Subject: Lever-action foam dart blaster for our club shop

Hello,

We run a club and web shop for foam dart players. Our members want a spring-powered blaster that is worked by a lever like an old repeating rifle: one swing of the lever, one dart, one pull of the trigger. Nothing on our shelves does that, and we expect to sell about 200 a year. It should be a middle-priced hobby product, in bright colours so that nobody takes it for anything but a toy.

It has to shoot short foam darts, 13 x 38 mm and 1 g, at about 40 m/s. They come from the usual short-dart magazines, which need an opening of 45 x 19 mm. Sights clamp on a MIL-STD-1913 rail, and the sling is 25 mm webbing.

Shut, it must fit our 950 mm carton. With sights and sling it should weigh no more than 2 kg. Opening the lever should take no more than 40 N anywhere in the hand loop, and the trigger no more than 25 N. Players get excited, so the lever must stand a 70 N pull against its open stop, and the stock 30 N leaned on the butt.

Pulling the trigger while the lever is open must do nothing. A player should be able to see whether the blaster is cocked, and to take the barrel out without tools when a dart sticks.

It is used indoors and in dry gardens, and stored at up to 35 °C.

How you make it, and who supplies the parts, is up to you.

Kind regards

## Design

**One swing has to do two jobs**

A 1 g dart at 40 m/s carries 0.8 J. A spring, an air cylinder and a foam dart in a loose barrel waste most of what goes in, so I want well over 2 J in the spring. The same lever stroke must squeeze that spring and load a dart.

The first question is where the air cylinder goes. In line behind the magazine is the obvious place. But the plunger's works need about 190 mm, and the butt, grip, magazine and a 305 mm barrel already add up to 828 mm. In line that becomes about 1,020 mm, which is too long for the 950 mm carton. So the cylinder goes under the barrel, with its axis 28 mm lower, and the air turns back up behind the dart.

The second question is what moves. I could slide a bolt through the magazine, but then bolt and plunger each need a drive. Instead the magazine well, barrel and plunger tube move forward together as one carriage, and a pusher stays fixed in the receiver. Opening pushes the plunger onto its catch and draws the magazine off the pusher, so the next dart rises. Closing feeds that dart into the breech. The pusher's tip reaches 66 mm past the rear wall of the magazine's opening, so the stroke must be longer than that. I take 67.5 mm, which leaves 1.5 mm.

**From the hand to the carriage**

A toothed sector and rack would need a pitch radius of 59 mm for that stroke in a 66 degree swing, with printed teeth taking the whole load one or two at a time. A crank of 62.6 mm with two links of 114 mm needs about the same room and has only round pins, so I use that.

The main spring has 1.8 mm wire, 25 mm outside diameter and 12 active coils, which gives 0.71 N/mm. It is 140 mm free, 116 mm at rest and 50 mm when caught. That is 90 × 0.71 = 64 N, and ½ × 0.71 × (90² − 24²) = 2.7 J. With 14 coils in all it would be solid at 25 mm, so it is never near that.

The lever's torque peaks at about 55 degrees: 58 N at 55 mm of carriage travel per radian is 3.2 N m. At the front of the hand loop, about 130 mm from the pivot, that is 25 N before friction.

The 70 N pull against the stop is harsher. At 0.2 m it is 14 N m, and 46 mm per radian turns it into about 310 N in the links. The lever's top must be forked, because the pusher and trigger rod pass through it, and the forked arms see the worst of it: about 170 N across the arm at the pivot × 38 mm on two arms of about 4 × 16 mm is close to 20 MPa. I print the lever flat and solid, so that this runs along the layers.

Two aluminium bars, 12.7 × 3.18 mm, tie the receiver to the front block and guide the carriage. They are 373 mm long; a printed shell of that length would have to be joined from two pieces. The fore-end's rear face stops the carriage.

**Air**

The tube's 34.9 mm bore and 66 mm of travel sweep 63 cm³. The barrel, 13.4 mm by 305 mm, holds 43 cm³, so the plunger has 1.47 times the air it must fill. The spring's 64 N on 957 mm² is 0.67 bar. The plunger's momentum can raise that for a moment, but even 2 bar would stress a 1.6 mm polycarbonate wall by only about 2 MPa. The tube is clear and partly uncovered: the plunger head shows at rest and hides in the fore-end when cocked.

O-rings do the sealing. The plunger's 2.62 mm cord sits in a 2.25 mm gap (14% squeeze), the pusher's two 1.8 mm cords in 1.45 mm (19%) and the barrel's 1.78 mm cord in 1.4 mm (21%). The barrel sits in a socket under an M4 thumb screw, so it pulls out by hand. Three small pips between breech and barrel hold the dart until the air moves it.

**Letting go of 64 N with one finger**

The catch is a hook on a 4 mm steel pin in the front block. Its tooth sits 2.2 mm deep in the plunger rod, on about 17 mm², or 4 MPa. The tooth's face is raked 18 degrees, so that the load runs through the pin and does not have to be lifted.

The trigger is 330 mm behind the catch. It lifts a rocker, which pushes a #10-32 threaded rod under the rail, which pushes the catch's yoke. The yoke is pushed 30 mm above the pin and the tooth lies 16.5 mm behind it, so about 4 mm of rod frees the tooth. A cap at the rod's front screws in and out to set the slack.

The trigger rides in the lever. As the lever opens, the trigger drops away from the rocker by about 1.3 mm per degree, so beyond about 2 degrees a full pull no longer frees the tooth. From there on a fresh pull needs no separate interlock, but this doesn't stop a trigger that is held back while the lever shuts. Two bought ball plungers keep the lever shut while the trigger pries at it.

**A stock that doesn't wobble**

The core is 20 mm thick and about 315 mm long, which is more than a printer bed of about 250 mm takes, so it is dovetailed together from shorter lengths, three in all. Side panels are screwed across the seams.

At the receiver, 30 N on the butt is 10 N m. Screws alone have 0.3 mm of play over 25 mm, which is 4 mm at the butt once they slip. So two 5 mm dowels, 15 mm apart, sit in reamed holes. Each takes 680 N, about 15 MPa on the 9 mm of full diameter that lies in the receiver.

**How 200 a year are made**

There are 32 different plastic shapes, and moulds for them would never pay at 200 a year. They are printed in PLA. That asks for a flat face on the bed, sealing bores printed upright and reamed where rings slide, and loads along the layers in lever, catch and plunger rod.

The bars are sawn and drilled from stock flat, the barrel and plunger tube are cut from stock tube, the link and pivot pins are turned in stainless steel 303 and the springs coiled. Screws, brass inserts, dowels, rings, threaded rod, elastic cord, sights and sling parts are bought.

**Putting it together**

1. Lay the grip core, lever with trigger, pusher, rocker and rod in the left receiver half, add the rear rail, close with the right half and put in the pivot pins.
2. Screw on the bars, then the side plates, which trap the pivot pins.
3. Slide the carriage on the bars and pin the links.
4. Add plunger, spring, top rail, front cap and front block with its catch, then the fore-end.
5. Set the slack through the block's front, then fit barrel, nose cap, the rest of the stock, sights and sling.

**Against the brief**

- Length: met, 828 mm shut.
- Mass: estimated at 1.77 kg with sights and sling; to be weighed.
- Dart speed: to be tested. I estimate 37 to 45 m/s, so a loose dart may fall short of 40. If it does, the main spring needs thicker wire, and the lever and trigger forces must be worked out again.
- Lever effort: 25 N worked out at the worst place, perhaps 30 N with friction; to be tested against 40 N.
- Trigger: estimated at 16 N; to be tested.
- 70 N on the lever and 30 N on the butt: the stresses above look bearable for PLA, but both are to be tested.
- Magazine opening, rail and sling: met, with 45 × 19 mm, 21.2 mm wide at 10.01 mm pitch, and a 28 mm slot for the webbing.
- No shot with the lever open: not met for a trigger that is pulled with the lever open and held, as it fires when the lever shuts. A fresh pull does nothing from about 2 degrees of opening; closer to shut, the trigger can still fire.
- Cocked state visible, barrel out by hand: met.
- Bright colours: met, with yellow, orange, green and red plastic and a blue barrel.
- 35 °C: to be tested. PLA creeps under steady load, and the main spring presses with 17 N at rest and 64 N when caught, so the blaster should not be stored cocked. Use in dry gardens isn't shown either: PLA softens from about 55 °C, so how hot the parts get in full sun has to be measured.
- Price: not costed; printing, bought parts and assembly still have to be added up.

One weak spot can't stay: a trigger held back fires as the lever shuts, and a dart that leaves unasked can hit an eye. Before release the trigger needs a disconnector, so that only a fresh pull with the lever shut can fire: a sprung piece between trigger and rocker that slips past the rocker's foot when the trigger comes up already pulled, and takes hold again only once the trigger has been let go. It must also cover the first 2 degrees of opening, where a fresh pull can still fire. Its shape, its spring and its room in the lever's 6.6 mm slot have to be worked out; the model doesn't have one yet.

Nor is the rest settled. There is no safety, and a cocked blaster can only be let down by firing it. It needs a device that blocks the trigger, and a way to free the catch with the lever held open, so that the carriage eases the plunger back. The pusher's rings leave the breech at every opening, so they depend on their lead-ins and on grease, and their wear has to be tested. The ball plungers' hold depends on the lever's side play and needs checking on the first ones built; if it is too weak, the play must be shimmed out.

design.py (build123d, millimetres) builds the pieces and their assembly, and ends with product, the parts list, where each made piece names the folder of its shop programs. Its other words: bodies: what moves as one, the first standing still; joins: how the copies of a body hold; joints: a tree, each at 0 in the pose drawn; holds_by: the pair that keeps a setting, or hand, or load; stops: copies that meet at the end of a range; loops: pins that close a linkage; followers: pushed along until they touch; springs: their two ends; order: each copy with the way it comes from, and how far; show: about six seconds of the product at work; stands: false if it is held, hung or bolted down; comes_out: pulls right out; along: threaded on before the wire is fixed; in_place: wound, tied or threaded where it sits; yearly: how many are made in a year; spec: the ratings, loads, sizes and flows of such a product; aside: pushed off its place meanwhile. Part 1 of 2:

FILE: design.py
"""Pieces share one datum: x runs along the barrel from the bar screw, y rises from the
barrel's axis toward the sights, and z = 0 is the middle plane."""
import math
from functools import cache
from itertools import accumulate, pairwise

from build123d import *


CUT = Mode.SUBTRACT
LIFT = 32  # middle plane above the floor
PLAY = 0.3  # sliding clearance of printed faces
PUSH = 0.2  # clearance of a push fit, on the diameter
SEAM = 0.2

# Half widths
CORE, SIDE, PLATE, BUTT = 10, 19, 25.6, 17
LEVER, FORK, BLADE, ROCKER, HEEL_ROOM = 7.5, 3.3, 3, 2.8, 4
WELL, TANG, TURN, BLOCK = 12.5, 13, 20.5, 19.7
LINK_IN, LINK_OUT = 21, 27

# Fasteners: #4 thread-forming screws, 3 mm dowels, brass inserts
SCREW_D, SCREW_PILOT, SCREW_CLEAR, SCREW_SINK, HEAD_DEPTH, DEEP_HEAD = 2.9, 2.4, 3.2, 6.2, 2.4, 3
DOWEL_D, DOWEL_FREE = 3, 3.3
# Heat-set inserts, as (hole, length): the knurl is 0.7 larger than the hole, and the melt has room under it
BAR_INSERT, THUMB_INSERT, ROD_INSERT, KNURL, MELT = (6.4, 9.5), (5.6, 4), (6.4, 8), 0.7, 1
CORD_D, TRIGGER_CORD_D = 3.2, 2

# Barrel: the hobby's 0.527 inch bore, for 13 mm short darts
BARREL_D, BARREL_BORE, BARREL_X, BARREL_L, BARREL_EDGE = 16, 13.4, 155, 305, 0.4
# Plunger tube: 1 1/2 x 1/16 inch
TUBE_D, TUBE_BORE, TUBE_Y = 38.1, 34.9, -28
TUBE_L, TUBE_LEAD, TUBE_EDGE = 97, 2, 0.8  # with a lead-in for the ring
# Bars: 1/2 x 1/8 inch flat
BAR_W, BAR_T, BAR_Y, BAR_FROM, BAR_TO, BAR_HOLE = 12.7, 3.18, -7, -8.5, 364.5, 5.5
BAR_SCREWS_X, BAR_SCREW_HOLE, BAR_SINK = (335, 357), 3.4, 6.2

# Slider-crank
PIVOT, SWING = (66, 15.5), 66
CRANK_PIN, LINK_L, LINK_W = (38, -40.5), 114, 16
SLIDE_PIN = (CRANK_PIN[0] + LINK_L, CRANK_PIN[1])
PIN_HEAD_D, PIN_HEAD_H = 8.5, 1.5
PIN_HOLE, PIN_D, PIN_L, PIN_CENTRE, PIN_SEAT_D, PIN_SEAT_L = 6, 5.9, 57, 1, 6.05, 5.5
CLIP_GROOVE_D, CLIP_GROOVE_W, PIN_EDGE = 4, 0.75, 0.4  # DIN 6799 size 4
PIVOT_HEAD_D, PIVOT_HEAD_H, PIVOT_L = 9, 2, 13.5


def travel(angle):
    """How far the carriage has moved when the lever is open by angle."""
    pin = Vector(PIVOT) + (Vector(CRANK_PIN) - Vector(PIVOT)).rotate(Axis.Z, angle)
    return pin.X + math.sqrt(LINK_L**2 - (pin.Y - SLIDE_PIN[1]) ** 2) - SLIDE_PIN[0]


STROKE = travel(SWING)
CAUGHT, PLUNGER_TRAVEL = 66, 69  # on the catch, and against the nose cap
FLIGHT = 400  # the dart's way, until it is well clear of the muzzle

# Receiver and side plates; a corner is (x, y) or (x, y, radius)
RECEIVER_TOP, WELL_X = 30.5, 77
GRIP_SEAM = [(-21, -35.5), (-48.5, -7.3), (-52, -7.3)]
RECEIVER = [(-52, 7, 9), (-22, 7, 50), (41, RECEIVER_TOP, 70), (130.5, RECEIVER_TOP, 13), (130.5, 9.5), (123, 9.5),
            (123, -14), (WELL_X, -14), (WELL_X, -33), (34, -33), (30, -37), (21, -37, 4), (14, -32, 6), *GRIP_SEAM]
SIDE_PLATE = [(-23.5, -17, 9.5), (-23.5, 3, 9.5), (58.5, 3, 6), (58.5, 23, 7), (73, 23, 7), (73, 3, 6), (96, 3, 5),
              (99, 11, 6), (109, 11, 6), (112, 3, 5), (129.5, 3, 3), (129.5, -17, 3), (110, -17, 6), (98.5, -28, 6),
              (24.5, -28, 6), (11, -17, 6)]
TANG_SCREWS, RAIL_SCREWS = [(-41.5, -2), (-26, -21.5)], [(85.5, 19), (119, 19)]
PLATE_SCREWS = [(-15.5, BAR_Y), (28, -18), (104, 5)]
POST, POST_D = (-1.5, -21.5), 8
TANG_X, TANG_Y, TANG_DOWELS, TANG_DOWEL_D, TANG_DOWEL_L = -21, -27, [(-28, 0.5), (-28, -14.5)], 5, 30
TANG_DOWEL_HOLE, TANG_DOWEL_END = 4.95, TANG_DOWEL_L / 2 + 2  # tight in the core; room for the reamer's lead in the cheeks
LEVER_ROOM = [(-36, -50), (-36, TANG_Y), (TANG_X, TANG_Y), (-10, -25.5), (31, -25.5), (35.5, -24), (60, 25.5), (80, 25.5), (80, -50)]
ROCKER_ROOM = [(TANG_X, -30), (TANG_X, -2), (6, 2, 6), (15, 18, 2), (31, 18), (31, -10, 3), (24, -12), (24, -30)]

# Lever and trigger
HUB_R = 8
LEVER_BODY = [(58.9, 19), (35.5, -26.5, 6), (-16, -26.5), (-20, -28), (-26, -28, 2), (-32, -33.7, 6), (-32, -43, 4), (-38, -45.5), (-36, -54.5),
              (-31, -57.5, 8), (-22.5, -73), (-9, -80), (31, -66.5, 16), (43, -49, 30), (73.1, 12)]
GUARD = [(-21.5, -36.5, 3), (15, -33.5, 8), (25.5, -42, 8), (22, -58.5, 8), (-14, -70, 10), (-27.5, -49, 8)]
LOOP_AT, LOOP_TILT, LOOP_R, LOOP_W = (-104, -96), 20.5, 20.5, 10
WRAP_T, WRAP_PITCH = 2.2, 3
TRIGGER_PIN, PULL, TRIGGER_CORD_X = (3.5, -31), 24, -14
LEVER_KNOT_Y, TRIGGER_KNOT_Y, KNOT_D, KNOT_L = -70, -43, 2.2 * TRIGGER_CORD_D, 3 * TRIGGER_CORD_D  # overhand knots
# Two ball plungers of 6 to 12 N hold the lever shut with 1 N m or more; the trigger pries at it with 0.65
DETENT, DETENT_D, DETENT_L, DETENT_HOLE, DETENT_COLLAR = (24.5, -31.5), 6, 7, 5.95, (6.5, 1)
BALL_R, BALL_STROKE, BALL_SEAT, CHEEK = 2.5, 1.6, 0.9, LEVER + 0.5
BALL_IN = BALL_STROKE - (CHEEK - LEVER) - BALL_SEAT  # pressed in so far when it sits in the dimple
TRIGGER = [(7, -27, 3), (-18, -31.2), (-24.8, -47.5, 3), (-14.5, -60.5, 25), (-2, -66.5), (0, -66.5), (0, -63.5), (-6, -57.5, 9), (0, -35), (7, -35, 3)]

# Trigger train: 3.9 of the rod's 6 mm free the plunger; with a friction of 0.3 that takes 21 N in the rod and 16 N at the finger
ROCKER_PIN, ROCKER_FOOT, ROCKER_HEAD_X, ROCKER_R = (18, -13), (-11, -26.9), 21, 3
ROD_Y, ROD_D, ROD_PITCH, ROD_X, ROD_L, ROD_TRAVEL = 14, 4.83, 0.794, 28, 305, 6.6  # #10-32 UNF
NUT_AF, NUT_T = 7.9, 2.8  # small pattern
CAP_W, CAP_D, CAP_L = 12, 11, 12
REAR_CAP_X = ROCKER_HEAD_X + ROCKER_R
NUT_X = REAR_CAP_X + CAP_L
FRONT_CAP_X, CAP_NECK_D, TUNING, CAP_STEM_D, CAP_TIP = 320, 4.3, 3, 6, 362
ROD_SPRING = dict(wire=0.5, outer=7, active_coils=5, free_length=16, fitted_length=12)
ROD_SEAT_X = NUT_X + NUT_T + ROD_SPRING["fitted_length"]
CATCH_PIN, CATCH_PIN_D, CATCH_PIN_L, CATCH_PIN_HOLE, CATCH_SWING = (339, -16), 4, 35, 4.1, 13
CATCH_X, CATCH_R, CATCH_HALF, CATCH_CORD_Y, YOKE_R, YOKE_ROOM_TO = 345, 4, 4, -15, 12.5, 356.5
TOOTH_X, CATCH_DEPTH, TOOTH_RAKE = 322.5, 2.2, 18  # the rake leads the spring's load through the pin

# Carriage
TURN_X, TURN_FRONT, TURN_BOTTOM, TURN_TOP, COLLAR_TO, SPIGOT_TO = 134, 164, -49.5, 11, 177, 178
PORT_X, PORT_TO, PORT_W, BREECH_D = 146.3, 154.6, 10, 13  # the pusher's rings seal in the breech, behind the port
CHAMBER_D = 14  # from the port to the barrel: as the lever shuts, the tube draws its air round the dart
PIP_X, PIP_R, PIP_H = 153.4, 1.5, 0.9
BARREL_RING_X, PUSHER_RINGS_X = 159.5, (138.4, 142.4)
PUSHER_RING, PUSHER_GROOVE_D, PUSHER_GROOVE_W = (10, 1.8), 10.1, 2.8  # squeezed by 19%
THUMB_X, THUMB_TILT, THUMB_BOSS = 168, 28, 14.5
MAG_X, MAG_L, MAG_W, MAG_TOP = 86, 45, 19, 7.5  # short-dart magazine
TONGUE_TO, TONGUE_Y, TONGUE_HALF, WELL_SCREWS = 143, (-46, -11), 5, [(138.75, -23), (138.75, -40)]
FEED_D, FEED_LEAD = 14.4, 1.2  # the pusher's way through the well
WELL_BODY = [(WELL_X, 10), (TURN_X, 10), (TURN_X, -50), (139, -50), (139, -68), (74.5, -84), (74.5, -64), (WELL_X, -61)]
RELEASE_PIN, RELEASE_HALF, RELEASE_SWING, RELEASE_POST = (81, -65), 5, 12, (87, -44.5)
RELEASE = [(70.5, -40, 1.5), (WELL_X, -40), (WELL_X, -47), (85.5, -47), (88.5, -48.1), (88.5, -49.3), (85.5, -55), (85.5, -69, 3), (75.5, -71, 4), (74, -84, 6),
           (67, -93, 3.5), (62, -89, 3), (66.5, -79, 10), (67.5, -62, 10), (70.5, -57, 8)]
PUSHER_X, PUSHER_PIN, PUSHER_ROUND, PUSHER_TIP, PUSHER_D, PUSHER_H = 33, (39, 0), 131.5, 152, 12.6, 12

# Plunger
PAD_D, PAD_HOLE, PAD_T = 30, 13, 2
HEAD_X, HEAD_TO, HEAD_D, HEAD_RING_X = SPIGOT_TO + PAD_T, 200, 34.2, 185.5
HEAD_GROOVE_D, HEAD_GROOVE_W, VENT_W, VENT_COUNT = 30.4, 3.6, 4, 8  # ISO 3601-2 width; squeezes O-ring -123 by 14%
HEAD_SCREW_X, HEAD_SCREW_Z, STEM_AF = 193.5, 13.5, 15
STEM_X, STEM_TIP, SEAT_X, GUIDE_X = 188, 310, 316, 275
# Caught, the spring holds 64 N and 2.7 J: about 42 m/s for a dart of 1 g
MAIN_SPRING = dict(wire=1.8, outer=25, active_coils=12, free_length=140, fitted_length=SEAT_X - HEAD_TO)

# Front end
NECK_X, BLOCK_X, BLOCK_TO, BLOCK_TOP, BLOCK_R = 316, 330, 372, 29.5, 13
BAND_HALF = 17.2  # middle of the elastic loop, under the bars
NOSE_T, NOSE_SCREW_Y = 9, -39.5
NOSE_EYE, EYE_D, EYE_HALF, EYE_BACK, EYE_BOTTOM = (376, -47.5), 4.8, 3, 369, -54
NOSE_PEGS, NOSE_PEG_D = [(-9, -37.5), (9, -37.5)], 4
FORE_X, FORE_TO, FORE_TOP = TURN_FRONT + STROKE, 366, 1.5
FORE_SCREWS = [(338, -25), (358.5, -25)]
FORE_FLARE = [(4, 15.5), (6.5, 9.5), (10, 4), (14.5, 1), (20, 0)]  # (ahead of the rear face, drop)
RIB_X, RIB_PITCH, RIB_COUNT = 266.5, 10.4, 9

# Sight rail: MIL-STD-1913
RAIL_W, RAIL_NECK, RAIL_TOP, SLOT_W, SLOT_DEPTH, SLOT_PITCH = 21.2, 15.6, 39, 5.23, 3, 10.01
RAIL_X, RAIL_SPLIT, RAIL_BOTTOM, SLOT_X = 55, 139, 13.5, 62
WING_X, WING_TO, RELIEF_TO = 240, 310, 187
TENON_Y, TENON_W, TENON_H, TENON_L = 24.2, 15, 5.5, 10
SIGHTS_X = (SLOT_X + 2 * SLOT_PITCH, SLOT_X + 21 * SLOT_PITCH)
SIGHT_HALF, SIGHT_BOLT_Y, LEAF_PIN, LEAF_HALF, LEAF_T = 14, 38.5, (-1.5, 46.5), 9, 8

# Stock
STOCK_TOP = [(-52, 12), (-52.5, -15.5, 6), (-135, -43.5, 4), (-166, -32.5, 30), (-345, -32.5)]
STOCK_PANEL = [*STOCK_TOP, (-345, -144), (-132, -94.5, 8), (-125.5, -82, 5), (-27.5, -46.5, 8), (4, 12)]
STOCK_CORE = [*STOCK_TOP, (-345, -147.5), (-132.5, -97.5, 3), (-125.5, -82), (-27.5, -46.5), (-14, -24)]
PANEL_SEAMS = [[(-166, -25), (-168.5, -67, 14), (-138, -67, 14), (-117, -100)],
               [(-261, -25), (-269, -40, 15), (-269, -84.5, 14), (-223.5, -84.5, 14), (-197, -125)],
               [(-318, -27), (-334, -40, 14), (-336, -113, 90), (-320, -160)]]
BELLY_AT, BELLY_TILT, BELLY_SLOPE = (-228, -84), 13, 2.5  # below this crease the panels fall away
CORE_SEAMS = [(-169, -72), (-261, -78)]  # with the height of each dovetail
CORE_WINDOWS = [[(-192, -52, 6), (-240, -52, 6), (-240, -96, 6), (-192, -85, 6)],
                [(-285, -52, 6), (-318, -52, 6), (-318, -112, 6), (-285, -112, 6)]]
STOCK_SCREWS = [(-73.5, -41.5), (-155.5, -52), (-180.5, -43.5), (-139.5, -77.5), (-193.5, -94), (-244.5, -43.5),
                (-307.5, -43.5), (-243, -105.5), (-308, -120.5)]
BUTT_BODY = [(-310, -32.5), (-368.5, -32.5, 9), (-350.5, -90, 135), (-372, -154, 8), (-310, -139.3)]
BUTT_SCREWS_Y, BUTT_SEAT_X = (-58, -104), -348
LUG_AT, LUG_TILT, LUG_BAR = (-284.5, -144.5), 13.2, 5  # the sling loop's bar

# Sling; a row is (x, y, height above the floor, twist)
WEB_W, WEB_T = 25, 1.2
ADJUSTER_AT, ADJUSTER_TILT, ADJUSTER_H = (-230, -184), -22, 6
HOOK_TILT, HOOK_L, HOOK_HALF, HOOK_WIRE, GATE_L = -140, 41, 6.5, 3, 15
SLING = [(-196, -198, 8, 25), (-179, -202, 13.5, 85), (-168, -188, 10, 135), (-167, -160, 3, 172), (-168, -125, 1.5, 180),
         (-170, -85, 1.2, 180), (-175, -48, 2, 180), (-181, -23, 7, 205), (-193, -4, 12.5, 240), (-216, 2, 12, 235),
         (-245, 0, 12, 235), (-268, -2, 13, 250), (-282, 1, 13.5, 268), (-284, 12, 13.5, 270), (-272, 19, 13.5, 262),
         (-245, 18, 12.5, 243), (-206, 14, 12.5, 240), (-170, 10, 13, 248), (-138, 7, 13.5, 275), (-114, 14, 11.5, 305),
         (-95, 31, 10.5, 312), (-75, 49, 11.5, 305), (-47, 60, 13.5, 280), (-19, 47, 11, 230), (8, 25, 3.5, 190),
         (45, -3, 0.6, 180), (90, -37, 0.6, 180), (131, -66, 3, 172), (181, -104, 10.5, 132), (224, -139, 13.5, 108),
         (272, -166, 13.5, 102), (317, -176, 13.5, 96), (344, -160, 13.5, 98), (354, -121, 18, 108), (347, -93, 27, 105)]


# ---- Sketches and features used throughout

def outline(corners):
    """A closed outline with its corners rounded."""
    with BuildSketch() as shape:
        Polygon(*[c[:2] for c in corners], align=None)
        for x, y, *radius in corners:
            if radius:
                fillet(shape.vertices().sort_by_distance((x, y, 0))[0], radius[0])
    return shape.sketch


def band(x0, x1, y0, y1, r=0):
    return outline([(*p, r) if r else p for p in ((x0, y0), (x1, y0), (x1, y1), (x0, y1))])


def discs(centres, d):
    with BuildSketch() as shape:
        with Locations(*centres):
            Circle(d / 2)
    return shape.sketch


def grown(shape, by):
    with BuildSketch() as larger:
        add(shape)
        offset(amount=by)
    return larger.sketch


def blunted(shape, r=1.5):
    """With its sharp tips rounded, as a nozzle draws them."""
    return grown(grown(shape, -r), r)


def both_sides(half):
    """A section that is symmetric about the middle plane."""
    return outline(half + [(-z, *rest) for z, *rest in reversed(half)])


def u_section(half, top, corner=0, drop=0):
    """Round below the plunger's axis, straight-sided above it."""
    with BuildSketch() as shape:
        with Locations((0, TUBE_Y)):
            Ellipse(half, half + drop)
        add(band(-2 * half, 2 * half, TUBE_Y, top + half), mode=CUT)
        add(band(-half, half, TUBE_Y, top))
        if corner:
            fillet(shape.vertices().group_by(Axis.Y)[-1], corner)
    return shape.sketch


def stem(play=0):
    """The plunger rod's section; its lower corners are fuller, so that it goes in only with the notch up."""
    r, upper, lower = STEM_AF / 2, 4.4, 3.2
    section = Pos(0, TUBE_Y) * both_sides([(r - lower, -r), (r, lower - r), (r, r - upper), (r - upper, r)])
    return grown(section, play) if play else section


def across(x):
    """The plane of a cross-section at x."""
    return Plane((x, 0, 0), x_dir=(0, 0, -1), z_dir=(1, 0, 0))


def pad(shape, z0, z1, mode=Mode.ADD):
    """Extrudes a side view from z0 to z1."""
    return extrude(Pos(0, 0, z0) * shape, z1 - z0, dir=(0, 0, 1), mode=mode)


def run(section, x0, x1, mode=Mode.ADD):
    """Extrudes a cross-section from x0 to x1."""
    return extrude(across(x0) * section, x1 - x0, dir=(1, 0, 0), mode=mode)


def turned(profile, y=0, mode=Mode.ADD):
    """Revolves (x, radius) corners about a line along the barrel."""
    revolve(Pos(0, y) * outline(profile), Axis((0, y, 0), (1, 0, 0)), mode=mode)


def rims(part, *ends, axis=Axis.Z):
    """The edges of the end faces: 0 the lower, -1 the upper."""
    return [edge for end in ends for edge in part.edges().group_by(axis)[end]]


def screw_seats(centres, face, depth=HEAD_DEPTH):
    pad(discs(centres, SCREW_CLEAR), 0, face, CUT)
    pad(discs(centres, SCREW_SINK), face - depth, face, CUT)


def pilots(centres, face, depth):
    for side in (1, -1):
        pad(discs(centres, SCREW_PILOT), side * face, side * (face - depth), CUT)


def swung(shape, pin, angle):
    return shape.rotate(Axis((*pin, 0), (0, 0, 1)), angle)


def left(part):
    return part.mirror(Plane.XY)


BAR_SECTION = band(SIDE - PLAY, SIDE + BAR_T + PLAY, BAR_Y - BAR_W / 2 - PLAY, BAR_Y + BAR_W / 2 + PLAY)
BAR_WAYS = BAR_SECTION + BAR_SECTION.mirror(Plane.YZ)
CAP_WAY = band(-CAP_W / 2 - PLAY, CAP_W / 2 + PLAY, ROD_Y - CAP_D / 2 - 0.1, ROD_Y + CAP_D / 2 + PLAY)
ROD_WAY = band(-3, 3, ROD_Y - 8, ROD_Y + 3, 2.9)
TENON = band(-TENON_W / 2, TENON_W / 2, TENON_Y - TENON_H / 2, TENON_Y + TENON_H / 2, 1)
LOOP_FRAME = Location((*LOOP_AT, 0), LOOP_TILT)
LUG_FRAME = Location((*LUG_AT, 0), LUG_TILT)
THUMB_FRAME = Location((THUMB_X, 0, 0), (-THUMB_TILT, 0, 0))
ADJUSTER_FRAME = Location((*ADJUSTER_AT, ADJUSTER_H - LIFT), ADJUSTER_TILT)
HOOK_FRAME = Location((*NOSE_EYE, 0), HOOK_TILT)


# ---- Receiver

@cache
def receiver_half():
    with BuildPart() as half:
        pad(outline(RECEIVER), 0, SIDE)
        chamfer(rims(half, -1), 1.5)
        # Rooms for the stock's tang, lever, rocker, well and rail
        pad(band(-60, TANG_X, -40, 20), 0, CORE, CUT)
        pad(outline(LEVER_ROOM), 0, CHEEK, CUT)
        pad(outline(ROCKER_ROOM) - discs([POST], POST_D), 0, ROCKER + PLAY, CUT)
        pad(band(WELL_X, 140, -40, 40), 0, TANG, CUT)
        # The pulled trigger's heel rises clear of the walls, whatever its side play and the lever's
        pad(band(TANG_X, POST[0], TANG_Y, POST[1]) - discs([POST], POST_D), 0, HEEL_ROOM, CUT)
        # Seats of the pusher, the rod's cap with its stop, its nut and spring, the pins and the detent
        pad(band(PUSHER_X - PUSH, 60, -(PUSHER_H + PUSH) / 2, (PUSHER_H + PUSH) / 2), 0, BLADE + PUSH / 2, CUT)
        run(CAP_WAY, REAR_CAP_X, NUT_X + ROD_TRAVEL, CUT)
        run(discs([(0, ROD_Y)], NUT_AF + 2), ROD_X, NUT_X + NUT_T + ROD_TRAVEL + PLAY, CUT)
        run(discs([(0, ROD_Y)], ROD_SPRING["outer"] + 1), ROD_X, ROD_SEAT_X, CUT)
        run(discs([(0, ROD_Y)], ROD_D + 2 * PLAY), ROD_X, PIVOT[0], CUT)
        pad(discs([ROCKER_PIN, PUSHER_PIN], DOWEL_D + PUSH), 0, 10.4, CUT)
        pad(discs(TANG_DOWELS, TANG_DOWEL_D), 0, TANG_DOWEL_END, CUT)
        pad(discs([DETENT], DETENT_HOLE), 0, CHEEK + DETENT_L + 2, CUT)
        pad(discs([DETENT], DETENT_COLLAR[0] + PUSH), 0, CHEEK + DETENT_COLLAR[1], CUT)
        pad(discs([PIVOT], PIN_D + PUSH), 0, SIDE, CUT)
        pad(discs([PIVOT], PIVOT_HEAD_D + 0.4), SIDE - PIVOT_HEAD_H, SIDE, CUT)
        pad(discs([(0, BAR_Y)], BAR_INSERT[0]), SIDE - BAR_INSERT[1] - MELT, SIDE, CUT)  # M5 heat-set insert
        pad(discs(PLATE_SCREWS, SCREW_PILOT), SIDE - 8, SIDE, CUT)
        screw_seats(TANG_SCREWS + RAIL_SCREWS, SIDE)
    return half.part


def make_receiver_right():
    with BuildPart() as half:
        add(receiver_half())
        screw_seats([POST], SIDE)
    return half.part

def make_receiver_left():
    with BuildPart() as half:
        add(left(receiver_half()))
        pad(discs([POST], SCREW_PILOT), -12, 0, CUT)
    return half.part

@cache
def make_side_plate_right():
    with BuildPart() as plate:
        pad(outline(SIDE_PLATE), SIDE, PLATE)
        chamfer(rims(plate, -1), 2)
        run(band(-SIDE - BAR_T - 0.1, 0, BAR_Y - BAR_W / 2 - 0.1, BAR_Y + BAR_W / 2 + 0.1), BAR_FROM - 0.5, TURN_X, CUT)
        pad(discs([(0, BAR_Y)], 10), SIDE, PLATE, CUT)
        screw_seats(PLATE_SCREWS, PLATE, DEEP_HEAD)
    return plate.part


def make_side_plate_left():
    return left(make_side_plate_right())


def make_bar():
    with BuildPart() as bar:
        pad(band(BAR_FROM, BAR_TO, -BAR_W / 2, BAR_W / 2), 0, BAR_T)
        with Locations((0, 0, BAR_T)):
            Hole(BAR_HOLE / 2)
        with Locations(*[(x, 0, BAR_T) for x in BAR_SCREWS_X]):
            CounterSinkHole(BAR_SCREW_HOLE / 2, BAR_SINK / 2, counter_sink_angle=90)
    return bar.part


# ---- Lever, trigger and links

@cache
def loop_path():
    """The middle line of the finger loop."""
    with BuildLine() as path:
        Line((80, LOOP_R), (0, LOOP_R))
        CenterArc((0, 0), LOOP_R, 90, 180)
        FilletPolyline((0, -LOOP_R), (76, -LOOP_R), (90, -12), radius=20)
    return LOOP_FRAME * path.wire()


def loop_plane(u):
    way = loop_path() % u
    return Plane(loop_path() @ u, x_dir=Vector(0, 0, 1).cross(way), z_dir=way)


@cache
def make_lever():
    with BuildPart() as lever:
        with BuildSketch():
            add(outline(LEVER_BODY))
            add(outline(GUARD), mode=CUT)
            add(discs([PIVOT], 2 * HUB_R + 0.4))
        extrude(amount=LEVER, both=True)
        chamfer(rims(lever, 0, -1), 1.2)
        with BuildSketch(loop_plane(0)) as bar:
            Rectangle(LOOP_W, 2 * LEVER)
            chamfer(bar.vertices(), 2.5)
        sweep(path=loop_path())
        # Fork round pusher and rod, and the trigger's slot, whose roof stops the pull
        pad(discs([PIVOT], 76), -FORK, FORK, CUT)
        heel = [Vector(swung(Vertex(*c[:2], 0), TRIGGER_PIN, -PULL)) for c in TRIGGER[1:3]]
        pad(outline([(13, -20), (-19, -20), *[(p.X, p.Y) for p in heel], (-29.5, -42), (-26, -52), (13, -40)]), -FORK, FORK, CUT)
        pad(discs([PIVOT, CRANK_PIN], PIN_HOLE) + discs([TRIGGER_PIN], DOWEL_D), -LEVER, LEVER, CUT)
        dimple = BALL_SEAT + BALL_R * (math.sqrt(2) - 1)
        with Locations(*[Location((*DETENT, side * LEVER), (90 + side * 90, 0, 0)) for side in (1, -1)]):  # for the detent balls
            Cone(dimple, 0.5, dimple - 0.5, align=(Align.CENTER, Align.CENTER, Align.MIN), mode=CUT)
        with Locations(Location((TRIGGER_CORD_X, LEVER_KNOT_Y + 3, 0), (90, 0, 0))):
            Cylinder(TRIGGER_CORD_D / 2 + 0.15, 6, mode=CUT)
        knot_pocket(LEVER_KNOT_Y, -1, LEVER)
    return lever.part


def knot_pocket(shoulder, way, face):
    """Takes a knot of the trigger's elastic wholly below the far face"""
    half = KNOT_D / 2 + 0.8
    pad(band(TRIGGER_CORD_X - half, TRIGGER_CORD_X + half, shoulder, shoulder + way * (KNOT_L + 0.8), 1.5), -face, KNOT_D / 2, CUT)


def make_trigger():
    x, r = TRIGGER_CORD_X, TRIGGER_CORD_D / 2 + 0.15
    with BuildPart() as trigger:
        pad(outline(TRIGGER), -BLADE, BLADE)
        chamfer(rims(trigger, 0, -1), 0.8)
        pad(outline(GUARD) + band(-30, 10, -55, -20), -BLADE, BLADE, Mode.INTERSECT)  # at rest its tip lies on the guard
        pad(discs([TRIGGER_PIN], DOWEL_FREE), -BLADE, BLADE, CUT)
        # The elastic swings in a fan-shaped slot
        pad(outline([(x - r, TRIGGER_KNOT_Y), (x + r, TRIGGER_KNOT_Y), (x + r, TRIGGER_KNOT_Y - 2), (x + 9, -67), (x - r, -67)]), -r, r, CUT)
        knot_pocket(TRIGGER_KNOT_Y, 1, BLADE)
    return trigger.part


def make_link():
    with BuildPart() as link:
        with BuildSketch(Plane.XY.offset(LINK_IN)):
            SlotCenterPoint((LINK_L / 2, 0), (0, 0), LINK_W)
        extrude(amount=LINK_OUT - LINK_IN)
        chamfer(rims(link, -1), 1.8)
        pad(discs([(0, 0)], 11), LEVER + PLAY, LINK_IN)  # spacer boss to the lever
        pad(discs([(0, 0), (LINK_L, 0)], PIN_HOLE), 0, LINK_OUT, CUT)
    return link.part


def headed_pin(d, length, head_d, head_h):
    pad(discs([(0, 0)], d), -length, 0)
    pad(discs([(0, 0)], head_d), 0, head_h)


def make_link_pin():
    with BuildPart() as pin:
        headed_pin(PIN_D, PIN_L, PIN_HEAD_D, PIN_HEAD_H)
        chamfer(rims(pin, 0, -1), PIN_EDGE)
        pad(discs([(0, 0)], PIN_SEAT_D), -PIN_SEAT_L, 0)  # tight in the right link; the left one slips on, under the clip
        pad(discs([(0, 0)], PIN_D + 1) - discs([(0, 0)], CLIP_GROOVE_D), -2 * LINK_OUT - CLIP_GROOVE_W, -2 * LINK_OUT, CUT)
        with Locations((0, 0, PIN_CENTRE / 2 - PIN_L)):  # centre hole
            Cone(PIN_CENTRE * math.tan(math.radians(30)), 0, PIN_CENTRE, mode=CUT)
    return pin.part


def make_pivot_pin():
    with BuildPart() as pin:
        headed_pin(PIN_D, PIVOT_L, PIVOT_HEAD_D, PIVOT_HEAD_H)
        chamfer(rims(pin, 0, -1), PIN_EDGE)
    return pin.part


# ---- Trigger train and pusher

def make_rocker():
    x, y = ROCKER_FOOT
    rest = POST[1] + POST_D / 2  # the arm lies on the receiver's post
    with BuildPart() as rocker:
        with BuildSketch():
            add(outline([(x - ROCKER_R, y), (x + ROCKER_R, y), (x + ROCKER_R, rest, 2), (ROCKER_PIN[0], rest), (ROCKER_PIN[0] + 4, ROCKER_PIN[1]),
                         (ROCKER_HEAD_X + 2, ROD_Y), (ROCKER_HEAD_X - 2.5, ROD_Y), (7, -3, 14), (x - ROCKER_R, rest + 7, 6)]))
            add(discs([ROCKER_FOOT, (ROCKER_HEAD_X, ROD_Y)], 2 * ROCKER_R))
            add(discs([ROCKER_PIN], 10))
            add(discs([ROCKER_PIN], DOWEL_FREE), mode=CUT)
        extrude(amount=ROCKER, both=True)
        # The foot's bevels lead it into the lever's slot, whatever the side play
        toe = y - ROCKER_R
        run(both_sides([(ROCKER - 2.3, toe - 1), (ROCKER + 1, toe + 2.3), (ROCKER + 1, 30)]), -30, 30, Mode.INTERSECT)
    return rocker.part


def make_rear_cap():
    with BuildPart() as cap:
        pad(band(REAR_CAP_X, NUT_X, ROD_Y - CAP_D / 2, ROD_Y + CAP_D / 2), -CAP_W / 2, CAP_W / 2)
        run(discs([(0, ROD_Y)], ROD_INSERT[0]), NUT_X - ROD_INSERT[1] - MELT, NUT_X, CUT)
    return cap.part


def make_front_cap():
    """Tunes the slack, by a screwdriver through the block's front; the rod forms its own thread in the neck, which keeps the setting."""
    r, stem_r, shoulder = CAP_D / 2, CAP_STEM_D / 2, CATCH_X - CATCH_R - 0.05
    with BuildPart() as cap:
        turned([(FRONT_CAP_X, 0), (FRONT_CAP_X, r), (shoulder, r), (shoulder, stem_r), (CAP_TIP - 1.5, stem_r), (CAP_TIP, stem_r - 0.8), (CAP_TIP, 0)], ROD_Y)
        seat, neck, floor = FRONT_CAP_X + ROD_INSERT[1], CAP_NECK_D / 2, ROD_X + ROD_L + TUNING
        turned([(FRONT_CAP_X, 0), (FRONT_CAP_X, ROD_INSERT[0] / 2), (seat, ROD_INSERT[0] / 2), (seat + MELT, neck), (floor, neck), (floor + neck, 0)], ROD_Y, CUT)
        run(band(-r, r, ROD_Y - 0.5, ROD_Y + 0.5), CAP_TIP - 2.5, CAP_TIP, CUT)
    return cap.part


TOOTH_Y = TUBE_Y + STEM_AF / 2 - CATCH_DEPTH
BAND_PATH = both_sides([(CATCH_HALF + 1.2, CATCH_CORD_Y, 3), (BAND_HALF, -5, 6), (BAND_HALF, BLOCK_TOP - 0.5, BLOCK_R - 1)])
YOKE = discs([(0, 0)], 2 * YOKE_R) + both_sides([(YOKE_R, 0), (YOKE_R, 6.5, 5), (CAP_W / 2, 13), (CAP_W / 2, ROD_Y + CATCH_R)])


def tooth_face(y):
    """The point at height y on the face that holds the plunger."""
    return TOOTH_X - (y - TOOTH_Y) * math.tan(math.radians(TOOTH_RAKE)), y


def make_catch():
    """A hook on a steel pin: the front cap pushes its yoke forward, which lifts the tooth, and the elastic pulls its tail up."""
    x, y = CATCH_PIN
    belly = y - CATCH_R
    with BuildPart() as yoke:
        pad(outline([(x - 1.5, y), (x - 1.5, 1), (CATCH_X - 2.5, ROD_Y - 1.5), (CATCH_X + CATCH_R - 0.1, ROD_Y), (CATCH_X + 1.5, y)])
            + discs([(CATCH_X, ROD_Y)], 2 * CATCH_R), -YOKE_R, YOKE_R)
        run(YOKE, x - 5, YOKE_ROOM_TO, Mode.INTERSECT)
    with BuildPart() as catch:
        pad(outline([(TOOTH_X - 5, belly - 0.5), (TOOTH_X - 2.5, TOOTH_Y), tooth_face(TOOTH_Y), tooth_face(belly), (x, belly), (CATCH_X + 3.5, CATCH_CORD_Y - 3.5, 3.5),
                     (CATCH_X + 3.5, -10, 1), (x - 1.5, -10), (x - 4, -12), (TOOTH_X - 5, -15.8, 2)]), -CATCH_HALF, CATCH_HALF)
        add(yoke.part)
        with BuildSketch(across(x - 5)):  # the yoke straddles the barrel and the cap's stem
            SlotCenterPoint((0, 1.1), (0, 0), BARREL_D + 0.8)
            add(band(-CAP_STEM_D / 2 - PLAY, CAP_STEM_D / 2 + PLAY, 0, 30))
        extrude(amount=20, mode=CUT)
        pad(discs([CATCH_PIN], CATCH_PIN_HOLE) + discs([(CATCH_X, CATCH_CORD_Y - 0.2)], CORD_D + 0.2), -CATCH_HALF, CATCH_HALF, CUT)
    return catch.part


def ring_groove(x, width, r, root, roof, ledge):
    """Corners of a groove with square lips; the one that is printed last, front (1) or rear (-1), is a ledge over a steep chamfer."""
    floor, wall = x - roof * width / 2, x + roof * width / 2
    return [(floor, r), (floor, root), (wall - roof * 0.7 * (r - ledge - root), root), (wall, r - ledge), (wall, r)][::roof]


def make_pusher():
    """Only the flat blade lies in the magazine, and it passes between the feed lips: magazines are changed with the lever shut."""
    r = PUSHER_D / 2
    grooves = [corner for x in PUSHER_RINGS_X for corner in ring_groove(x, PUSHER_GROOVE_W, r, PUSHER_GROOVE_D / 2, 1, 0.2)]
    with BuildPart() as pusher:
        # The slim nose lets the air round to the dart's tail
        turned([(PUSHER_ROUND, 0), (PUSHER_ROUND, BLADE - 0.2), (PUSHER_ROUND + 4, r), *grooves, (145, r), (147.5, 4.25), (PUSHER_TIP, 4.25), (PUSHER_TIP, 0)])
        run(band(-BLADE, BLADE, -PUSHER_H / 2, PUSHER_H / 2, 1.5), PUSHER_X, PUSHER_ROUND + 5)
        pad(discs([PUSHER_PIN], DOWEL_D + PUSH), -BLADE, BLADE, CUT)
    return pusher.part


# ---- Carriage

def make_turnaround():
    section = both_sides([(TURN, TURN_BOTTOM, 7), (TURN, -18.5), (PLATE, -18.5, 1.5), (PLATE, 2, 2.5), (WELL, 2, 2), (WELL, TURN_TOP, 5)])
    r = TUBE_BORE / 2 - 0.1
    glue_grooves = [corner for x in (167.5, 171.5) for corner in ((x - 0.7, r), (x, r - 0.6), (x + 0.7, r))]
    with BuildPart() as block:
        run(section, TURN_X, TURN_FRONT)
        run(discs([(0, 0)], 2 * TURN_TOP - 0.4) & band(-20, 20, -6, 20), TURN_FRONT, COLLAR_TO)
        chamfer(block.faces().sort_by(Axis.X)[-1].edges().filter_by(GeomType.CIRCLE), 1.5)
        turned([(TURN_FRONT, 0), (TURN_FRONT, r), *glue_grooves, (SPIGOT_TO - 1, r), (SPIGOT_TO, r - 1), (SPIGOT_TO, 0)], TUBE_Y)
        with Locations(THUMB_FRAME):
            with Locations((-1, 0, THUMB_BOSS / 2)):
                Box(13, 11, THUMB_BOSS)
            with Locations((0, 0, THUMB_BOSS)):  # M4 heat-set insert; a floor keeps its melt out of the barrel's socket
                CounterBoreHole(2.2, THUMB_INSERT[0] / 2, THUMB_INSERT[1] + MELT, THUMB_BOSS)
        run(BAR_WAYS, TURN_X, TURN_FRONT, CUT)
        # Breech, chamber, barrel socket with its ring groove, and the air port that turns up from the tube
        breech, chamber, socket = BREECH_D / 2, CHAMBER_D / 2, BARREL_D / 2 + 0.1
        turned([(TURN_X, 0), (TURN_X, breech + 1), (TURN_X + 2, breech), (PORT_X, breech), (PORT_X, chamber),
                (BARREL_X, chamber), (BARREL_X, socket), (BARREL_RING_X - 1.2, socket),
                (BARREL_RING_X - 1.2, 9.4), (BARREL_RING_X + 0.6, 9.4), (BARREL_RING_X + 1.8, socket), (COLLAR_TO, socket), (COLLAR_TO, 0)], mode=CUT)
        with BuildSketch(Plane.XZ):
            add(both_sides([(PORT_W / 2, PORT_X), (PORT_W / 2, PORT_TO - 4.3), (0.7, PORT_TO)]).rotate(Axis.Z, -90))
        extrude(amount=-TUBE_Y, mode=CUT)
        run(discs([(0, TUBE_Y)], PORT_W + 1), PORT_X, SPIGOT_TO, CUT)
        with Locations(across(PIP_X)):  # three pips keep the dart from sliding out
            with PolarLocations(chamber + PIP_R - PIP_H, 3, start_angle=90):
                Sphere(PIP_R)
        # Socket for the well's tongue, which two screws from the far side draw against its wall
        pad(band(TURN_X, TONGUE_TO + PLAY, TONGUE_Y[0] - PUSH / 2, TONGUE_Y[1] + PUSH / 2), -TONGUE_HALF, TONGUE_HALF + PUSH, CUT)
        pad(discs(WELL_SCREWS, SCREW_CLEAR), -TURN, TONGUE_HALF + 3.5, CUT)
        pad(discs(WELL_SCREWS, SCREW_SINK), -TURN, HEAD_DEPTH - TURN, CUT)
        pad(discs([SLIDE_PIN], PIN_HOLE), -TURN, TURN, CUT)
    return block.part


def make_magazine_well():
    front = MAG_X + MAG_L
    with BuildPart() as well:
        pad(outline(WELL_BODY), -WELL, WELL)
        chamfer(rims(well, 0, -1), 0.8)
        pad(band(MAG_X, front, -90, MAG_TOP), -MAG_W / 2, MAG_W / 2, CUT)
        pad(outline([(front - 1, -56), (front + 5, -70), (front - 1, -75)]), -MAG_W / 2, MAG_W / 2, CUT)  # flared mouth
        r, mouth = FEED_D / 2, FEED_D / 2 + FEED_LEAD  # lead-ins spare the pusher's rings
        turned([(WELL_X, 0), (WELL_X, mouth), (WELL_X + 2, r), (MAG_X - 2, r), (MAG_X, mouth), (MAG_X, 0)], mode=CUT)
        turned([(front, 0), (front, mouth), (front + 2, r), (TURN_X, r), (TURN_X, 0)], mode=CUT)
        pad(band(TURN_X, TONGUE_TO, *TONGUE_Y), -TONGUE_HALF, TONGUE_HALF)  # carries the magazine's leverage
        chamfer(rims(well, -1, axis=Axis.X), 0.8)
        pad(discs(WELL_SCREWS, SCREW_PILOT), -TONGUE_HALF, TONGUE_HALF, CUT)
        slot = band(70, MAG_X + 1, -72, -45) + band(60, 76, -90, -70) + (swung(outline(RELEASE), RELEASE_PIN, RELEASE_SWING) & band(60, MAG_X, -90, -70))
        pad(slot, -RELEASE_HALF - PLAY, RELEASE_HALF + PLAY, CUT)
        pad(discs([RELEASE_PIN], DOWEL_D), -WELL, WELL, CUT)
        for side in (1, -1):  # posts for the release's elastic
            pad(discs([RELEASE_POST], 4), side * WELL, side * (WELL + 3.6))
            pad(discs([RELEASE_POST], 6), side * (WELL + 3.6), side * (WELL + 5))
    return well.part


def make_magazine_release():
    with BuildPart() as release:
        pad(outline(RELEASE), -RELEASE_HALF, RELEASE_HALF)  # the hook's top is centred on the pin, so it doesn't lift the magazine
        chamfer(rims(release, 0, -1), 0.8)
        pad(discs([RELEASE_PIN], DOWEL_FREE) + discs([(RELEASE[0][0] - 0.3, RELEASE_POST[1])], CORD_D), -RELEASE_HALF, RELEASE_HALF, CUT)
    return release.part


def tube(outer, bore, length):
    with BuildPart() as stock:
        pad(discs([(0, 0)], outer) - discs([(0, 0)], bore), 0, length)
    return stock.part


def make_barrel():
    with BuildPart() as barrel:
        add(tube(BARREL_D, BARREL_BORE, BARREL_L))
        chamfer(rims(barrel, 0, -1), BARREL_EDGE)
    return barrel.part


def make_plunger_tube():
    with BuildPart() as cylinder:
        add(tube(TUBE_D, TUBE_BORE, TUBE_L))
        with Locations((0, 0, TUBE_L - TUBE_LEAD / 2)):
            Cone(TUBE_BORE / 2, TUBE_BORE / 2 + TUBE_EDGE, TUBE_LEAD, mode=CUT)
    return cylinder.part


# ---- Plunger

def make_plunger_head():
    r, root = HEAD_D / 2, HEAD_GROOVE_D / 2
    with BuildPart() as head:
        turned([(HEAD_X, 0), (HEAD_X, r - 0.6), (HEAD_X + 0.6, r), *ring_groove(HEAD_RING_X, HEAD_GROOVE_W, r, root, -1, 1),
                (HEAD_TO - 2, r), (HEAD_TO, r - 2), (HEAD_TO, 0)], TUBE_Y)
        with BuildSketch(across(HEAD_X)):  # vents let the air in behind the ring
            with Locations((0, TUBE_Y)), PolarLocations(root + 2.2, VENT_COUNT, start_angle=180 / VENT_COUNT):
                Rectangle(4, VENT_W)
        extrude(amount=HEAD_RING_X - HEAD_X, mode=CUT)
        run(stem(PUSH / 2), STEM_X, HEAD_TO, CUT)
        pad(discs([(HEAD_SCREW_X, TUBE_Y)], SCREW_PILOT), -14, 0, CUT)
        pad(discs([(HEAD_SCREW_X, TUBE_Y)], SCREW_CLEAR), 0, r, CUT)
        pad(discs([(HEAD_SCREW_X, TUBE_Y)], SCREW_SINK), HEAD_SCREW_Z, r, CUT)
    return head.part

def make_plunger_rod():
    top, floor, back = TUBE_Y + STEM_AF / 2, TOOTH_Y - PLAY, TOOTH_X - 10
    with BuildPart() as rod:
        run(stem(), STEM_X, STEM_TIP)
        # Lead-in for the guide, the ramp that lifts the catch, and the notch it drops into
        chamfer(rims(rod, -1, axis=Axis.X), 2.5)
        pad(outline([(STEM_TIP - 8, top), (STEM_TIP, top), (STEM_TIP, top - 4)]), -STEM_AF, STEM_AF, CUT)
        pad(Pos(-CAUGHT, 0) * outline([(back, top), (back, floor), tooth_face(floor), tooth_face(top)]), -STEM_AF, STEM_AF, CUT)
        pad(discs([(HEAD_SCREW_X, TUBE_Y)], SCREW_PILOT), -STEM_AF, STEM_AF, CUT)
    return rod.part

def make_impact_pad():
    return tube(PAD_D, PAD_HOLE, PAD_T)


def coil(spring):
    return tube(spring["outer"], spring["outer"] - 2 * spring["wire"], spring["fitted_length"])


def make_main_spring():
    return coil(MAIN_SPRING)


def make_rod_spring():
    return coil(ROD_SPRING)


# ---- Front end

def make_front_block():
    with BuildPart() as block:
        run(u_section(BLOCK, BLOCK_TOP, BLOCK_R), BLOCK_X, BLOCK_TO)
        pad(outline([(BLOCK_X, -60), (BLOCK_TO, -60), (BLOCK_TO, 21, 10), (BLOCK_TO - 8, BLOCK_TOP + 0.1, 14), (BLOCK_X, BLOCK_TOP + 0.1)]), -30, 30, Mode.INTERSECT)
        with BuildSketch(across(NECK_X)):
            add(RAIL_BODY)
        with BuildSketch(across(BLOCK_X)):
            add(both_sides([(14.5, RAIL_BOTTOM), (14.5, 21), (RAIL_NECK / 2 - 0.5, BLOCK_TOP - 0.1)]))
        loft()
        # The spring's seat and its long guide, which takes the plunger rod before the spring presses
        turned([(GUIDE_X, 0), (GUIDE_X, 9.9), (GUIDE_X + 1.5, 10.3), (SEAT_X, 10.3), (SEAT_X, 15.5), (BLOCK_X, 15.5), (BLOCK_X, 0)], TUBE_Y)
        run(stem(PLAY), GUIDE_X, BLOCK_TO, CUT)
        # The catch goes in from behind; the fore end traps its pin; the front cap's stem runs in a hole through the front
        run(band(-CATCH_HALF - PLAY, CATCH_HALF + PLAY, TOOTH_Y - PLAY, 0), GUIDE_X, CATCH_X + 5, CUT)
        room = grown(YOKE, 0.5) + band(-CAP_W / 2 - 0.5, CAP_W / 2 + 0.5, 0, ROD_Y + CAP_D / 2 + PLAY)
        run(room, NECK_X, CATCH_X, CUT)
        run(room + discs([(0, -2)], 2 * YOKE_R + 0.5), CATCH_PIN[0] + 2.5, YOKE_ROOM_TO - 4.5, CUT)
        run(room & band(-20, 20, -2, 30), NECK_X, YOKE_ROOM_TO, CUT)
        pad(discs([CATCH_PIN], CATCH_PIN_HOLE), BLOCK - CATCH_PIN_L - 1, BLOCK, CUT)
        way = CAP_STEM_D / 2 + PLAY
        turned([(YOKE_ROOM_TO, 0), (YOKE_ROOM_TO, way + 1), (YOKE_ROOM_TO + 1, way), (BLOCK_TO, way), (BLOCK_TO, 0)], ROD_Y, CUT)
        run(grown(TENON, 0.1), NECK_X, NECK_X + TENON_L + 0.3, CUT)
        run(discs([(0, 0)], BARREL_D + 0.5), BLOCK_X, BLOCK_TO, CUT)
        run(grown(BAND_PATH, CORD_D) - (grown(BAND_PATH, -CORD_D / 2) & band(-20, 20, -5.5, BLOCK_TOP)), CATCH_X - CORD_D / 2 - 0.1, CATCH_X + CORD_D / 2 + 0.1, CUT)
        for side in (1, -1):
            pad(band(BLOCK_X, BLOCK_TO, BAR_Y - BAR_W / 2 - 0.1, BAR_Y + BAR_W / 2 + 0.1), side * SIDE, side * PLATE, CUT)
        pilots([(x, BAR_Y) for x in BAR_SCREWS_X], SIDE, 10)
        pilots(FORE_SCREWS, BLOCK, 10.2)
        run(discs([(0, NOSE_SCREW_Y)], SCREW_PILOT), BLOCK_TO - 18, BLOCK_TO, CUT)
        with BuildSketch(across(BLOCK_TO)):  # a hole locates the nose cap, and a slot keeps it from turning
            with Locations(NOSE_PEGS[0]):
                Circle((NOSE_PEG_D + PUSH) / 2)
            with Locations(NOSE_PEGS[1]):
                SlotCenterToCenter(2 * PLAY, NOSE_PEG_D + PUSH)
        extrude(amount=-3.5, mode=CUT)
    return block.part


def make_nose_cap():
    front, under = BLOCK_TO + NOSE_T, TUBE_Y - BLOCK - PLAY
    with BuildPart() as cap:
        run(both_sides([(EYE_HALF, EYE_BOTTOM), (EYE_HALF, -44, 1), (14, -39, 8), (14, -15, 12)]), BLOCK_TO, front)
        pad(band(EYE_BACK, BLOCK_TO, EYE_BOTTOM, under), -EYE_HALF, EYE_HALF)
        pad(outline([(EYE_BACK, EYE_BOTTOM, 4), (front, EYE_BOTTOM, 4), (front, -21, 10), (BLOCK_TO + 3.5, -15), (EYE_BACK, -15)]), -15, 15, Mode.INTERSECT)
        run(discs(NOSE_PEGS, NOSE_PEG_D), BLOCK_TO - 3, BLOCK_TO)
        run(stem(0.5), BLOCK_TO, STEM_TIP + PLUNGER_TRAVEL, CUT)  # room for the plunger rod's tip
        run(discs([(0, NOSE_SCREW_Y)], SCREW_CLEAR), BLOCK_TO, front, CUT)
        # The eye is short, wide and flared, so that the hook's bow slides round and lines up with the pull
        with Locations(*[Location((*NOSE_EYE, side * EYE_HALF), (90 - side * 90, 0, 0)) for side in (1, -1)]):
            CounterSinkHole(EYE_D / 2, EYE_D / 2 + 0.6, EYE_HALF, 90)
    return cap.part


def make_fore_end():
    flare = [across(FORE_X + x) * u_section(PLATE, FORE_TOP, 2, drop) for x, drop in FORE_FLARE]
    with BuildPart() as groove:
        with BuildLine(across(0)) as girth:
            arc = CenterArc((0, TUBE_Y), PLATE + 0.6, 180, 180)
            for end in (arc @ 0, arc @ 1):
                Line(end, end + Vector(0, 10))
        cord_along(girth.wire(), 2)
    with BuildPart() as fore:
        run(u_section(PLATE, FORE_TOP, 2, FORE_FLARE[0][1]), FORE_X, FORE_X + FORE_FLARE[0][0])
        chamfer(rims(fore, 0, axis=Axis.X), 1)
        loft(flare)
        run(u_section(PLATE, FORE_TOP, 2), FORE_X + FORE_FLARE[-1][0], FORE_TO)
        fillet(rims(fore, -1, axis=Axis.X), 1.8)
        run(u_section(BLOCK + 0.1, 10), FORE_X, FORE_TO, CUT)
        run(BAR_WAYS, FORE_X, FORE_TO, CUT)
        with Locations(*[(RIB_X + k * RIB_PITCH, 0) for k in range(RIB_COUNT)]):
            add(groove.part, mode=CUT)
        run(discs([(side * (PLATE + 29.3), -12) for side in (1, -1)], 60), FORE_X, FORE_TO, CUT)  # waist for the fingertips
        for side in (1, -1):
            pad(discs(FORE_SCREWS, SCREW_CLEAR), 0, side * PLATE, CUT)
            pad(discs(FORE_SCREWS, SCREW_SINK), side * (PLATE - HEAD_DEPTH), side * PLATE, CUT)
    return fore.part


# ---- Rail

RAIL_BODY = both_sides([(RAIL_W / 2, RAIL_BOTTOM), (RAIL_W / 2, 26.5), (RAIL_NECK / 2, BLOCK_TOP)])
DOVETAIL = both_sides([(RAIL_NECK / 2, BLOCK_TOP), (RAIL_NECK / 2, 33), (RAIL_W / 2, 35.8), (RAIL_W / 2, 36.3), (7.9, RAIL_TOP)])


def rail_slots():
    slot = both_sides([(SLOT_W / 2 - 1.4, RAIL_TOP - SLOT_DEPTH), (SLOT_W / 2 + 1.4, RAIL_TOP)])  # the standard width at half depth
    with BuildSketch() as slots:
        with Locations(*[(SLOT_X + k * SLOT_PITCH, 0) for k in range(24)]):
            add(slot)
    pad(slots.sketch, -RAIL_W, RAIL_W, CUT)


def make_rear_rail():
    with BuildPart() as rail:
        run(DOVETAIL & band(-20, 20, RECEIVER_TOP, RAIL_TOP), RAIL_X, RAIL_SPLIT)
        pad(outline([(WELL_X, RECEIVER_TOP), (WELL_X, 19), (83, 12), (RAIL_SPLIT, 12, 4), (RAIL_SPLIT, RECEIVER_TOP)]), -TANG, TANG)
        run(TENON, RAIL_SPLIT, RAIL_SPLIT + TENON_L)
        chamfer(rims(rail, -1, axis=Axis.X), 0.8)
        run(ROD_WAY, WELL_X, RAIL_SPLIT, CUT)
        rail_slots()
        pilots(RAIL_SCREWS, TANG, 10.2)
    return rail.part


def make_top_rail():
    edge = RAIL_W / 2
    wing = outline([(9, 18), (edge, 18), (14, 15.5), (14, 9), (12, 7), (9, 10.5)])
    root = outline([(9, 18), (edge - 0.3, 18), (edge - 0.1, 16), (edge - 0.1, 14.5), (edge - 0.5, 14), (9, 14.5)])
    relief = outline([(7, RAIL_BOTTOM - 1), (edge + 1, RAIL_BOTTOM - 1), (edge + 1, 20.5)])
    with BuildPart() as side_rail:
        loft([across(WING_X) * root, across(WING_X + 7) * wing])
        run(wing, WING_X + 7, WING_TO)
        with BuildSketch(Plane.XY.offset(-15)):  # two rows of notches
            with Locations((277, 11), (274, 14.3)):
                with GridLocations(SLOT_PITCH, 0, 6, 1):
                    SlotOverall(3.4, 1.4)
        extrude(amount=2.2, mode=CUT)
    with BuildPart() as scoop:  # room for the thumb screw
        run(relief, RAIL_SPLIT, RELIEF_TO - 2)
        loft([across(RELIEF_TO - 2) * relief, across(RELIEF_TO + 2) * Pos(3.2, -1.8) * relief])
    with BuildPart() as rail:
        run(DOVETAIL, RAIL_SPLIT, NECK_X)
        pad(outline([(296, RAIL_TOP), (307, BLOCK_TOP, 14), (NECK_X, BLOCK_TOP), (NECK_X, RAIL_TOP)]), -RAIL_W, RAIL_W, CUT)
        run(RAIL_BODY, RAIL_SPLIT, NECK_X)
        add([side_rail.part, left(side_rail.part)])
        add([scoop.part, left(scoop.part)], mode=CUT)
        run(discs([(side * (edge + 3.5), 23) for side in (1, -1)], 8), RAIL_SPLIT, NECK_X, CUT)  # flutes
        run(TENON, NECK_X, NECK_X + TENON_L)
        chamfer(rims(rail, -1, axis=Axis.X), 0.8)
        run(grown(TENON, 0.1), RAIL_SPLIT, RAIL_SPLIT + TENON_L + 0.3, CUT)
        run(ROD_WAY, RAIL_SPLIT, NECK_X, CUT)
        rail_slots()
    return rail.part


# ---- Stock

def behind(seam):
    """All that lies toward the butt from a seam."""
    return outline([*seam, (-400, -170), (-400, -20)])


@cache
def panel(k):
    """The right-hand panel between seams: 0 the grip, 1 the middle, 2 the rear."""
    ahead = behind(PANEL_SEAMS[k - 1]) if k else outline([(-5, -52), *GRIP_SEAM, (-180, -7.3), (-180, -110)])
    with BuildPart() as cheek:
        pad(outline(STOCK_PANEL), CORE, SIDE)
        fillet(rims(cheek, -1), 7)
        pad(blunted((grown(outline(STOCK_PANEL), SEAM) & grown(ahead, -SEAM)) - grown(behind(PANEL_SEAMS[k]), SEAM)), CORE, SIDE, Mode.INTERSECT)
        with Locations(Location((*GRIP_SEAM[0], SIDE), -45.7) * Rot(X=45)):  # bevel toward the receiver
            Box(120, 4, 4, mode=CUT)
        with Locations(Location((*BELLY_AT, SIDE), BELLY_TILT) * Rot(X=BELLY_SLOPE)):
            Box(500, 200, 10, align=(Align.CENTER, Align.CENTER, Align.MIN), mode=CUT)
        screw_seats(STOCK_SCREWS, SIDE, DEEP_HEAD)
    return cheek.part


def make_grip_panel_right():
    return panel(0)


def make_grip_panel_left():
    return left(panel(0))


def make_middle_panel_right():
    return panel(1)


def make_middle_panel_left():
    return left(panel(1))


def make_rear_panel_right():
    return panel(2)


def make_rear_panel_left():
    return left(panel(2))


def behind_dovetail(k):
    x, y = CORE_SEAMS[k]
    return behind([(x, -25), (x, y + 7, 2), (x - 12, y + 11, 2), (x - 12, y - 11, 2), (x, y - 7, 2), (x, -165)])
